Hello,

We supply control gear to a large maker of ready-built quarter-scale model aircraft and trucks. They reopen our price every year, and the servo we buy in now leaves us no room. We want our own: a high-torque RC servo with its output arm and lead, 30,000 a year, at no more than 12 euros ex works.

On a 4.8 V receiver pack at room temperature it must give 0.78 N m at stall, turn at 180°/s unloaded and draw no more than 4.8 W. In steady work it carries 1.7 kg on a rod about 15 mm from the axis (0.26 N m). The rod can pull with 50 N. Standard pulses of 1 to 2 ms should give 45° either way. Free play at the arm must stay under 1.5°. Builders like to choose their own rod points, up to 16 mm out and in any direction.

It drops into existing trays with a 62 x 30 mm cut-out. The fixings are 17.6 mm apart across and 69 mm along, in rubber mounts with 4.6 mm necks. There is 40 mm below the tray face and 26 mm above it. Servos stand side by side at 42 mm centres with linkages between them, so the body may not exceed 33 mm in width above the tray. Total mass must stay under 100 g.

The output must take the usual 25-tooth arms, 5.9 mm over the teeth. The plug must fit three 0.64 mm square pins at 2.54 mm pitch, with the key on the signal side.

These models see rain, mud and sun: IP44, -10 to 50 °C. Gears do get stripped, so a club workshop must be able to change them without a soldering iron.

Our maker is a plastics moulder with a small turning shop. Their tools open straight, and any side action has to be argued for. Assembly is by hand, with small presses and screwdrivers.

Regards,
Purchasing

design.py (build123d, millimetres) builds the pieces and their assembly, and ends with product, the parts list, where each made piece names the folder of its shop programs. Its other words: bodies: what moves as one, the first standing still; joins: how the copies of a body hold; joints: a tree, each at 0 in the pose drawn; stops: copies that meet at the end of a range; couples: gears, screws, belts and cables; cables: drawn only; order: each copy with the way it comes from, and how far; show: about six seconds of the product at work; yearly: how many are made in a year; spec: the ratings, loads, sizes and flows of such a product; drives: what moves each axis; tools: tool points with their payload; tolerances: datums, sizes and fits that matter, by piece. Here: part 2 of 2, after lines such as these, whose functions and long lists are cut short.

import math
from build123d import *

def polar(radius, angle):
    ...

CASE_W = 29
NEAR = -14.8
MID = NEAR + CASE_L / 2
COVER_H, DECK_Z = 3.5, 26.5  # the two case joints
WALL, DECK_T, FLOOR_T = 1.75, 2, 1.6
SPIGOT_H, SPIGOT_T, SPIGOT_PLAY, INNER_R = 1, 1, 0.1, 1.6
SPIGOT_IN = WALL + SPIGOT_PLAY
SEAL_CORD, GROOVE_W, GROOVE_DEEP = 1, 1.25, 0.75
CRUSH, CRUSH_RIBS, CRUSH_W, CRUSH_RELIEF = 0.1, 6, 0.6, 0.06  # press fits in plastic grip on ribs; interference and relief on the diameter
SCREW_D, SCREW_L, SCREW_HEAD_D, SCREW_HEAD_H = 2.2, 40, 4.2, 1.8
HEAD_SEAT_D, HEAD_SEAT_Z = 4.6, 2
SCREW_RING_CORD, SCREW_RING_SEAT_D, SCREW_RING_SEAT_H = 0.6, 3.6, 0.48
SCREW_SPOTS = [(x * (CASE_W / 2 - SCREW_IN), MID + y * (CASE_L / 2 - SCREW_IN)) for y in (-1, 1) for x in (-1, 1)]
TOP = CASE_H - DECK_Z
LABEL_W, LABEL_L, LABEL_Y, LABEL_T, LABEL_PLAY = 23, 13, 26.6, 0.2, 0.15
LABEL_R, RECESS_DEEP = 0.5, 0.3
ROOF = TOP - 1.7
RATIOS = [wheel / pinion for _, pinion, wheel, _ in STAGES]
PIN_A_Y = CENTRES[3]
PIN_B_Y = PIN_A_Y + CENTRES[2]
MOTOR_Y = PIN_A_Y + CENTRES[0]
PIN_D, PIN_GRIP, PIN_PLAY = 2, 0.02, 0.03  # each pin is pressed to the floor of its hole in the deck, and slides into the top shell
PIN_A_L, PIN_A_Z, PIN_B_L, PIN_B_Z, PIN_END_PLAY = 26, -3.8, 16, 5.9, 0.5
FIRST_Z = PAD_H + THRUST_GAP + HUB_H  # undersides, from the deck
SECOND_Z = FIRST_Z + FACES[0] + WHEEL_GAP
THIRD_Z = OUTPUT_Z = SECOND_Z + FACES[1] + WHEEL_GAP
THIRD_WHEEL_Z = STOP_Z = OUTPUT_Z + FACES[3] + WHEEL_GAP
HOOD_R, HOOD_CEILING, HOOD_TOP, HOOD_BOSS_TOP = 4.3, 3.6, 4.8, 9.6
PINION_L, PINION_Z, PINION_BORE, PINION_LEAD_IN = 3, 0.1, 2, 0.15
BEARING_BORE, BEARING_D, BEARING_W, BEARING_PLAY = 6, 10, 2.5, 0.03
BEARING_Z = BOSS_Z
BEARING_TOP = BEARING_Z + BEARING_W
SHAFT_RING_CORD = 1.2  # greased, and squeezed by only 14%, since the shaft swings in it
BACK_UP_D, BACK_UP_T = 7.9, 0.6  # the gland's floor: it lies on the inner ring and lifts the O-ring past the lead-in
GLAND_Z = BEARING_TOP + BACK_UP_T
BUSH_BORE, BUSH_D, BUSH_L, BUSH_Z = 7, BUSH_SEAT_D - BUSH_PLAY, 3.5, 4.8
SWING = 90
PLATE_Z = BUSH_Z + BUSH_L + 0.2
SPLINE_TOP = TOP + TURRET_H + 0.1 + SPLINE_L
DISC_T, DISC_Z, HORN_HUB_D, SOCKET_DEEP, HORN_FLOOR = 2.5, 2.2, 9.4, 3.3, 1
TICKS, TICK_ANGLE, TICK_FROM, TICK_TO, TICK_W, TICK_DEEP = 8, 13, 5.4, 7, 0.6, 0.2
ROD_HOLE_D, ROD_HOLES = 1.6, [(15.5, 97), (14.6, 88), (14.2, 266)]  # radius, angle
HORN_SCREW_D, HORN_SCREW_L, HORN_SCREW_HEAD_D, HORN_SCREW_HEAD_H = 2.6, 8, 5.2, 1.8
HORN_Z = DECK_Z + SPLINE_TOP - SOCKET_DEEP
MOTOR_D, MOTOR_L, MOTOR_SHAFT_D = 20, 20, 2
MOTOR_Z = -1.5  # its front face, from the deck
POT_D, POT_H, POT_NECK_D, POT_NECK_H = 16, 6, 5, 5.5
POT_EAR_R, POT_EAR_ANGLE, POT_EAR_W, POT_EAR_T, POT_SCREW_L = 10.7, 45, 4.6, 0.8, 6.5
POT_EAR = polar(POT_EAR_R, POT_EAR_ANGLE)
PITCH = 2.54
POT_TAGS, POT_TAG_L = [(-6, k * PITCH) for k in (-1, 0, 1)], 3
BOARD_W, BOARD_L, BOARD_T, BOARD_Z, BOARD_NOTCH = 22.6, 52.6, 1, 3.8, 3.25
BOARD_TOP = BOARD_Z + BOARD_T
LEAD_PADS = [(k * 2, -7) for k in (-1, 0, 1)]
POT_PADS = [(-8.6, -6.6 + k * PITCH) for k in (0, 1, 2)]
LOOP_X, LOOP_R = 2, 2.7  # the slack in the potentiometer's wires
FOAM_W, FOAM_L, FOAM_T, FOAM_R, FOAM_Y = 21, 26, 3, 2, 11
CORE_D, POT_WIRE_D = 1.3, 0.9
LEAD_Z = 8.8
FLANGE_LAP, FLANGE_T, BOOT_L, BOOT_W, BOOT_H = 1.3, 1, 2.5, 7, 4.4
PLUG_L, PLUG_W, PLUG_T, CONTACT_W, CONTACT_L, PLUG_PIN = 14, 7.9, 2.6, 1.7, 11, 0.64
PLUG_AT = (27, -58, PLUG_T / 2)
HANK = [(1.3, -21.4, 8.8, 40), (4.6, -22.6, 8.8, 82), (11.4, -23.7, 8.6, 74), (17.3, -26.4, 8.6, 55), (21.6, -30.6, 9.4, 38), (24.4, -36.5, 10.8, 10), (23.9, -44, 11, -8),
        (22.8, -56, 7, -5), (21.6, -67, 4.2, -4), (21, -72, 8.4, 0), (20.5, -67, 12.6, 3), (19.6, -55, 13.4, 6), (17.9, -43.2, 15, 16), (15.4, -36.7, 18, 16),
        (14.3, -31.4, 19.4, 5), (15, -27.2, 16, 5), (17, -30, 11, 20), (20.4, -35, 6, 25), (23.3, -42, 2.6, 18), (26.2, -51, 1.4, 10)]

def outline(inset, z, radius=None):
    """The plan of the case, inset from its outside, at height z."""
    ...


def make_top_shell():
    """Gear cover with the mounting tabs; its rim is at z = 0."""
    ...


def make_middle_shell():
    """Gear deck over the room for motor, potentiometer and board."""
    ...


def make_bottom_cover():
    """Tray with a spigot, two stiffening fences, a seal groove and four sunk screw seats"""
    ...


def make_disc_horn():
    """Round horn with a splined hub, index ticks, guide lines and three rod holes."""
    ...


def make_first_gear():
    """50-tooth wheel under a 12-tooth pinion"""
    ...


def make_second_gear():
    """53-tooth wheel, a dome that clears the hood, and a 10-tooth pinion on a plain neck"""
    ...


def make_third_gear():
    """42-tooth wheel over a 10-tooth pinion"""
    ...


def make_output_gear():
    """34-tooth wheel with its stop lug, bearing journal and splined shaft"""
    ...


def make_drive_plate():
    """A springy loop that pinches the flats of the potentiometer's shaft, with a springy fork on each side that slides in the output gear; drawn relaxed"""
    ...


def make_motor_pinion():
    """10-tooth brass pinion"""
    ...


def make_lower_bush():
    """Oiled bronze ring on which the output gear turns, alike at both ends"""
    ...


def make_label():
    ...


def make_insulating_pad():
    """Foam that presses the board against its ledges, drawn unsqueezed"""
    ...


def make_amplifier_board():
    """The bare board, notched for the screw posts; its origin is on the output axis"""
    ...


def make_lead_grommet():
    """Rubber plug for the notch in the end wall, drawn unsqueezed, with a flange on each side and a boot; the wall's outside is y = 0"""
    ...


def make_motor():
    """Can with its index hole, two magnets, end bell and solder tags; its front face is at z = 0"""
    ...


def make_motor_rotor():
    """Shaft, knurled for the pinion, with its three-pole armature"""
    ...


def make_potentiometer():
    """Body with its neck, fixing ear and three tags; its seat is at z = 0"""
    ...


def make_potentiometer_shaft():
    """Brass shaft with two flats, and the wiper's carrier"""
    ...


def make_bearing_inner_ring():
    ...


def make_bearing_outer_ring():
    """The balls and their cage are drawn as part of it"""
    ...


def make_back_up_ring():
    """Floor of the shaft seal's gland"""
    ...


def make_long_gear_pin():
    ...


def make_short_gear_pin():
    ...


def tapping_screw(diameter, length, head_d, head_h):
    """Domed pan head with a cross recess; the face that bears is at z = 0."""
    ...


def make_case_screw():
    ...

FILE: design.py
def make_potentiometer_screw():
    return tapping_screw(SCREW_D, POT_SCREW_L, SCREW_HEAD_D, SCREW_HEAD_H)


def make_horn_screw():
    return tapping_screw(HORN_SCREW_D, HORN_SCREW_L, HORN_SCREW_HEAD_D, HORN_SCREW_HEAD_H)


def o_ring(bore, cord):
    with BuildPart() as seal:
        Torus((bore + cord) / 2, cord / 2)
    return seal.part


def make_shaft_o_ring():
    return o_ring(BEARING_BORE, SHAFT_RING_CORD)


def make_screw_o_ring():
    return o_ring(SCREW_D, SCREW_RING_CORD)


def make_case_seal():
    """A thin O-ring, stretched round the spigot"""
    inset = SPIGOT_IN - GROOVE_W / 2
    with BuildPart() as seal:
        with BuildSketch(Plane.XZ):
            with Locations((CASE_W / 2 - inset, 0)):
                Circle(SEAL_CORD / 2)
        sweep(path=outline(inset, 0, INNER_R + GROOVE_W / 2).wire())
    return seal.part


def make_plug_housing():
    """Futaba J plug, 2.54 mm pitch, keyed on the signal side; the wires enter at y = 0"""
    with BuildPart() as plug:
        with BuildSketch(Plane.XZ):
            Rectangle(PLUG_W, PLUG_T)
            with Locations((-PLUG_W / 2 - 0.6, 0.4 - PLUG_T / 2)):
                Rectangle(1.2, 0.8)
        extrude(amount=PLUG_L)
        for width, depth in ((CONTACT_W, PLUG_L - 1), (1, PLUG_L)):
            with BuildSketch(Plane.XZ):
                with GridLocations(PITCH, 0, 3, 1):
                    Rectangle(width, width)
            extrude(amount=depth, mode=Mode.SUBTRACT)
        with Locations((0, 5 - PLUG_L, PLUG_T / 2)):
            with GridLocations(PITCH, 0, 3, 1):
                Box(1.3, 3, 1, mode=Mode.SUBTRACT)
    return plug.part


def make_plug_contact():
    """Crimp socket for a 0.64 mm square pin"""
    with BuildPart() as contact:
        with BuildSketch(Plane.XZ):
            Rectangle(CONTACT_W, CONTACT_W)
        extrude(amount=CONTACT_L)
        with BuildSketch(Plane.XZ.offset(CONTACT_L)):
            Rectangle(PLUG_PIN, PLUG_PIN)
        extrude(amount=-6, mode=Mode.SUBTRACT)
    return contact.part


def on_deck(z, y=0, turn=0):
    """A place on the centre line, z above the gear deck."""
    return Location((0, y, DECK_Z + z), (0, 0, turn))


def lead_core(k):
    """The way of core k (-1 white, 0 red, 1 black) from its pad through the grommet to its contact."""
    out, bend = Vector(0, -1, 0), LEAD_Z - BOARD_TOP
    pad_x, pad_y = LEAD_PADS[k + 1]
    boot = Vector(0, NEAR - FLANGE_T - BOOT_L - 0.3, LEAD_Z)
    way = [(Vector(pad_x, pad_y, BOARD_TOP), Vector(0, 0, 1)), (Vector(k * CORE_D, pad_y - bend, LEAD_Z), out), (boot + Vector(k * CORE_D, 0, 0), out)]
    middle = [boot, *(Vector(point[:3]) for point in HANK), Vector(PLUG_AT)]
    for before, here, after, point in zip(middle, middle[1:], middle[2:], HANK):
        way.append((here + Vector(*polar(k * CORE_D, point[3]), 0), ((here - before).normalized() + (after - here).normalized()).normalized()))
    way.append((Vector(PLUG_AT) + Vector(k * PITCH, CONTACT_L + 1 - PLUG_L, 0), out))
    return [["case", list(at), list(heading)] for at, heading in way]


def potentiometer_wire(tag, pad):
    """A wire from its tag to its pad, with a loop that lets the board be lifted out."""
    start = DECK_Z - DECK_T - POT_H - POT_TAG_L
    way = [((*tag, start), (0, 0, -1)), ((tag[0] + LOOP_R, tag[1] - 1, start - LOOP_R), (0.8, -0.6, 0)),
           ((LOOP_X, pad[1], start - 2 * LOOP_R), (0, 0, -1)), ((LOOP_X - 1.5 * LOOP_R, pad[1], start - 3 * LOOP_R), (-1, 0, 0)), ((*pad, BOARD_TOP), (0, 0, -1))]
    return [["case", list(at), list(heading)] for at, heading in way]


if __name__ == "__main__":
    case_screw, screw_o_ring, case_seal, contact = make_case_screw(), make_screw_o_ring(), make_case_seal(), make_plug_contact()
    seal_z = SEAL_CORD / 2 - GROOVE_DEEP
    assembly = Compound(children=[
        on_deck(0) * make_middle_shell(),  # Middle shell-1
        on_deck(0) * make_top_shell(),  # Top shell-1
        Location((0, 0, 0)) * make_bottom_cover(),  # Bottom cover-1
        on_deck(TOP - RECESS_DEEP, LABEL_Y) * make_label(),  # Label-1
        *[Location((0, 0, z + seal_z)) * case_seal for z in (COVER_H, DECK_Z)],  # Case seal
        *[Location((x, y, HEAD_SEAT_Z), (180, 0, 0)) * case_screw for x, y in SCREW_SPOTS],  # Case screw
        *[Location((x, y, HEAD_SEAT_Z + SCREW_RING_SEAT_H / 2)) * screw_o_ring for x, y in SCREW_SPOTS],  # Screw O-ring
        on_deck(MOTOR_Z, MOTOR_Y) * make_motor(),  # Motor-1
        on_deck(MOTOR_Z, MOTOR_Y) * make_motor_rotor(),  # Motor rotor-1
        on_deck(PINION_Z, MOTOR_Y, turn=-90) * make_motor_pinion(),  # Motor pinion-1
        on_deck(PIN_A_Z, PIN_A_Y) * make_long_gear_pin(),  # Long gear pin-1
        on_deck(PIN_B_Z, PIN_B_Y) * make_short_gear_pin(),  # Short gear pin-1
        on_deck(FIRST_Z, PIN_A_Y) * make_first_gear(),  # First gear-1
        on_deck(SECOND_Z, PIN_B_Y) * make_second_gear(),  # Second gear-1
        on_deck(THIRD_Z, PIN_A_Y) * make_third_gear(),  # Third gear-1
        on_deck(OUTPUT_Z) * make_output_gear(),  # Output gear-1
        on_deck(BUSH_Z) * make_lower_bush(),  # Lower bush-1
        on_deck(BEARING_Z) * make_bearing_inner_ring(),  # Bearing inner ring-1
        on_deck(BEARING_Z) * make_bearing_outer_ring(),  # Bearing outer ring-1
        on_deck(BEARING_TOP) * make_back_up_ring(),  # Back-up ring-1
        on_deck(GLAND_Z + SHAFT_RING_CORD / 2) * make_shaft_o_ring(),  # Shaft O-ring-1
        on_deck(PLATE_Z) * make_drive_plate(),  # Drive plate-1
        on_deck(-DECK_T) * make_potentiometer(),  # Potentiometer-1
        on_deck(-DECK_T) * make_potentiometer_shaft(),  # Potentiometer shaft-1
        Location((*POT_EAR, DECK_Z - DECK_T - POT_H), (180, 0, 0)) * make_potentiometer_screw(),  # Potentiometer screw-1
        Location((0, 0, HORN_Z)) * make_disc_horn(),  # Disc horn-1
        on_deck(SPLINE_TOP + HORN_FLOOR, turn=TICK_ANGLE) * make_horn_screw(),  # Horn screw-1
        Location((0, 0, BOARD_Z)) * make_amplifier_board(),  # Amplifier board-1
        Location((0, FOAM_Y, FLOOR_T)) * make_insulating_pad(),  # Insulating pad-1
        Location((0, NEAR, 0)) * make_lead_grommet(),  # Lead grommet-1
        Location(PLUG_AT) * make_plug_housing(),  # Plug housing-1
        *[Location(PLUG_AT) * Location((k * PITCH, CONTACT_L + 1 - PLUG_L, 0)) * contact for k in (-1, 0, 1)],  # Plug contact
    ])

BLACK, WHITE = "#1c1b1a plastic", "#f1eee4 plastic"
MOTOR = f"brushed DC motor 4.8 V, {MOTOR_D} x {MOTOR_L}, 3 poles, 9500 rpm, stall 4 mN m at 1 A, knurled shaft"
POT = "rotary potentiometer 5 kOhm, 16 mm, carbon track of 280 deg"
BEARING = "ball bearing MR106, open, 6 x 10 x 2.5"
PLUG = "Futaba J plug, 3 poles, 2.54 mm, 3 A"
UP, DOWN = [0, 0, 1], [0, 0, -1]
ROD_POINT = [*polar(*ROD_HOLES[0]), HORN_Z + DISC_Z + DISC_T]
copies = lambda name, count: [f"{name}-{k + 1}" for k in range(count)]
spindle = lambda name, y, z: {"name": name, "type": "hinge", "on": "case", "moves": name, "at": [0, y, DECK_Z + z], "axis": UP}

product = {
    "name": "High-torque RC servo",
    "yearly": 30000,
    "pieces": {
        "Top shell": {"folder": "top_shell", "material": "PA6-GF30", "finish": BLACK},
        "Middle shell": {"folder": "middle_shell", "material": "PA6-GF30", "finish": BLACK},
        "Bottom cover": {"folder": "bottom_cover", "material": "PA6-GF30", "finish": BLACK},
        "Disc horn": {"folder": "disc_horn", "material": "acetal (POM)", "finish": BLACK},
        "Output gear": {"folder": "output_gear", "material": "PA6-GF30", "finish": BLACK},
        "First gear": {"folder": "first_gear", "material": "acetal (POM)", "finish": WHITE},
        "Second gear": {"folder": "second_gear", "material": "acetal (POM)", "finish": WHITE},
        "Third gear": {"folder": "third_gear", "material": "acetal (POM)", "finish": WHITE},
        "Drive plate": {"folder": "drive_plate", "material": "acetal (POM)", "finish": "orange plastic"},
        "Motor pinion": {"folder": "motor_pinion", "material": "brass C360", "finish": "brass"},
        "Lower bush": {"folder": "lower_bush", "material": "sintered bronze", "finish": "bronze"},
        "Amplifier board": {"folder": "amplifier_board", "material": "FR4", "finish": "green plastic"},
        "Insulating pad": {"folder": "insulating_pad", "material": "foam", "finish": "dark grey foam"},
        "Label": {"folder": "label", "material": "PET", "finish": "#111111 plastic"},
        "Lead grommet": {"folder": "lead_grommet", "material": "rubber NBR", "finish": "black rubber"},
        "Motor": {"bought": MOTOR, "material": "steel", "finish": "zinc steel", "grams": 13},
        "Motor rotor": {"bought": MOTOR, "material": "steel", "finish": "copper", "grams": 8},
        "Potentiometer": {"bought": POT, "material": "PBT-GF30", "finish": "black plastic", "grams": 2},
        "Potentiometer shaft": {"bought": POT, "material": "brass", "finish": "brass", "grams": 1},
        "Bearing inner ring": {"bought": BEARING, "material": "steel", "finish": "steel", "grams": 0.2},
        "Bearing outer ring": {"bought": BEARING, "material": "steel", "finish": "steel", "grams": 0.4},
        "Long gear pin": {"bought": f"hardened dowel pin ISO 8734, {PIN_D} m6 x {PIN_A_L}", "material": "bearing steel 100Cr6", "finish": "steel", "grams": 0.6},
        "Short gear pin": {"bought": f"hardened dowel pin ISO 8734, {PIN_D} m6 x {PIN_B_L}", "material": "bearing steel 100Cr6", "finish": "steel", "grams": 0.35},
        "Case screw": {"bought": f"TAPPING {SCREW_D}x{SCREW_L}"},
        "Potentiometer screw": {"bought": f"TAPPING {SCREW_D}x{POT_SCREW_L}"},
        "Horn screw": {"bought": f"TAPPING {HORN_SCREW_D}x{HORN_SCREW_L}", "finish": "blackened steel"},
        "Shaft O-ring": {"bought": f"ORING {BEARING_BORE}x{SHAFT_RING_CORD}", "material": "rubber NBR"},
        "Back-up ring": {"bought": f"PTFE back-up ring {BEARING_BORE} x {BACK_UP_D} x {BACK_UP_T}", "material": "PTFE", "finish": "white plastic", "grams": 0.03},
        "Screw O-ring": {"bought": f"ORING {SCREW_D}x{SCREW_RING_CORD}", "material": "rubber NBR"},
        "Case seal": {"bought": "O-ring 50 x 1, NBR 50 Shore A", "material": "rubber NBR", "finish": "black rubber", "grams": 0.1},
        "Plug housing": {"bought": PLUG, "material": "PA6", "finish": "black plastic", "grams": 0.2},
        "Plug contact": {"bought": PLUG, "material": "brass", "finish": "gold", "grams": 0.1},
    },
    "bodies": {
        "case": ["Middle shell-1"],
        "output": ["Output gear-1", "Disc horn-1", "Horn screw-1", "Bearing inner ring-1", "Back-up ring-1", "Drive plate-1", "Potentiometer shaft-1"],
        "third gear": ["Third gear-1"],
        "second gear": ["Second gear-1"],
        "first gear": ["First gear-1"],
        "rotor": ["Motor rotor-1", "Motor pinion-1"],
    },
    "joins": [
        ["Lower bush-1", "Middle shell-1", "press"],
        ["Long gear pin-1", "Middle shell-1", "press"],
        ["Short gear pin-1", "Middle shell-1", "press"],
        ["Motor pinion-1", "Motor rotor-1", "press"],
        ["Bearing inner ring-1", "Output gear-1", "press"],
        ["Motor-1", "Middle shell-1", "glue"],
        ["Amplifier board-1", "Motor-1", "solder"],
        ["Label-1", "Top shell-1", "glue"],
        ["Insulating pad-1", "Bottom cover-1", "glue"],
    ],
    "joints": [
        {**spindle("output", 0, BEARING_Z), "range": [-SWING, SWING]},  # between the stops; pulses of 1 to 2 ms use about half of it
        spindle("third gear", PIN_A_Y, THIRD_WHEEL_Z),
        spindle("second gear", PIN_B_Y, HOOD_BOSS_TOP + 2),
        spindle("first gear", PIN_A_Y, FIRST_Z + 2),
        spindle("rotor", MOTOR_Y, MOTOR_Z),
    ],
    "stops": [{"joint": "output", "at": end, "between": ["Output gear-1", "Top shell-1"]} for end in (-SWING, SWING)],
    "couples": [
        {"follows": "third gear", "drive": "output", "ratio": -RATIOS[3], "between": ["Third gear-1", "Output gear-1"]},
        {"follows": "second gear", "drive": "third gear", "ratio": -RATIOS[2], "between": ["Second gear-1", "Third gear-1"]},
        {"follows": "first gear", "drive": "second gear", "ratio": -RATIOS[1], "between": ["First gear-1", "Second gear-1"]},
        {"follows": "rotor", "drive": "first gear", "ratio": -RATIOS[0], "between": ["Motor pinion-1", "First gear-1"]},
    ],
    # The bridge leaves the motor 4.5 V at stall: 3.75 mN m x 315 through four greased stages of 90% each gives 0.78 N m. A third of that lasts.
    "drives": [{"joint": "output", "by": ["Motor-1", "Motor rotor-1"], "rated": 0.26, "peak": 0.78, "speed": 180, "brake": False}],
    "tools": [{"on": "Disc horn-1", "at": ROD_POINT, "payload_kg": 1.7}],
    # One rail: 4.8 V from the receiver's battery over the red and black cores, 8 mA idle and 1 A at stall; the receiver's switch cuts it.
    # The white core brings the pulses to the servo chip. Its bridge of 3 A transistors feeds the motor, whose tags are soldered into the board.
    # The chip's 2.4 V regulator feeds the potentiometer over three 28 AWG wires (0.5 mA); a trimmer under the board sets neutral. There is no fuse, brake, fan or stop button.
    # The board cuts a lasting stall back to half the current.
    # The lead is one ribbon of three 22 AWG cores, listed core by core
    "cables": [
        *[{"d": CORE_D, "finish": f"{colour} plastic", "through": lead_core(k)} for k, colour in ((-1, "#efe8d2"), (0, "#c0281e"), (1, "#151515"))],
        *[{"d": POT_WIRE_D, "finish": f"{colour} plastic", "through": potentiometer_wire(tag, pad)}
          for tag, pad, colour in zip(POT_TAGS, POT_PADS, ("green", "yellow", "red"))],
    ],
    "order": [
        {"put": ["Middle shell-1"]},
        {"put": ["Lower bush-1"], "from": UP, "travel": 10},
        {"put": ["Long gear pin-1", "Short gear pin-1"], "from": UP, "travel": 15},
        {"group": "motor", "steps": [{"put": ["Motor-1", "Motor rotor-1"]}, {"put": ["Motor pinion-1"], "from": UP, "travel": 8}]},
        {"put": ["@motor"], "from": DOWN, "travel": 35},
        {"put": ["Potentiometer-1", "Potentiometer shaft-1"], "from": DOWN, "travel": 42},
        {"put": ["Potentiometer screw-1"], "from": DOWN, "travel": 28},
        {"put": ["Amplifier board-1"], "from": DOWN, "travel": 10},
        {"put": ["Lead grommet-1"], "from": DOWN, "travel": 14},
        {"put": ["First gear-1"], "from": UP, "travel": 25},
        {"put": ["Second gear-1"], "from": UP, "travel": 22},
        {"put": ["Drive plate-1"], "from": UP, "travel": 16},
        {"put": ["Output gear-1"], "from": UP, "travel": 20},
        {"put": ["Third gear-1"], "from": UP, "travel": 25},
        {"put": ["Bearing inner ring-1", "Bearing outer ring-1"], "from": UP, "travel": 12},
        {"put": ["Back-up ring-1"], "from": UP, "travel": 10},
        {"put": ["Shaft O-ring-1"], "from": UP, "travel": 10},
        {"put": ["Case seal-2"], "from": UP, "travel": 30},
        {"put": ["Top shell-1"], "from": UP, "travel": 30},
        {"group": "cover", "steps": [{"put": ["Bottom cover-1"]}, {"put": ["Insulating pad-1"], "from": UP, "travel": 8}, {"put": ["Case seal-1"], "from": UP, "travel": 8}]},
        {"put": ["@cover"], "from": DOWN, "travel": 12},
        {"put": copies("Screw O-ring", 4), "from": DOWN, "travel": 8},
        {"put": copies("Case screw", 4), "from": DOWN, "travel": 46},
        {"put": ["Label-1"], "from": UP, "travel": 8},
        {"put": ["Disc horn-1"], "from": UP, "travel": 10},
        {"put": ["Horn screw-1"], "from": UP, "travel": 14},
        # The plug is crimped to the lead beforehand, and comes with the grommet and the wired board
        {"put": ["Plug housing-1", *copies("Plug contact", 3)], "from": UP, "travel": 10},
    ],
    "show": [
        {"move": {"output": 45}, "seconds": 0.8},
        {"move": {"output": -45}, "seconds": 1.2},
        {"move": {"output": 80}, "seconds": 1.4},
        {"move": {"output": -80}, "seconds": 1.6},
        {"move": {"output": 0}, "seconds": 1},
    ],
    "tolerances": {
        "Middle shell": {"datums": [[CASE_W / 2 - 0.4, MID, 0], [0, PIN_A_Y, -2], [0, 0, BUSH_Z + 1]],
                         "features": [{"at": [(BUSH_BORE + CRUSH) / 2, 0, BUSH_Z + 1], "size": [-0.045, 0.045], "position": 0.13},
                                      {"at": [0, PIN_B_Y, PIN_B_Z + 1], "position": 0.13}, {"at": [0, MOTOR_Y, MOTOR_Z / 2], "position": 0.13}]},
        "Top shell": {"datums": [[CASE_W / 2 - 1, MID, 0], [0, PIN_A_Y, ROOF], [0, 0, BEARING_Z + 1.5]],
                      "features": [{"at": [0, 0, BEARING_Z + 1.5], "position": 0.13}, {"at": [0, PIN_B_Y, ROOF - 0.5], "position": 0.13}]},
    },
    "spec": {"grams": 91, "volts": 4.8, "watts": 4.8, "ip": 44, "use": "model aircraft, vehicle", "celsius": [-10, 50],
             "loads": [{"joint": "output", "newton_metres": 0.78}, {"on": "Disc horn-1", "newtons": 50, "way": [1, 0, 0], "at": ROD_POINT}]},
}
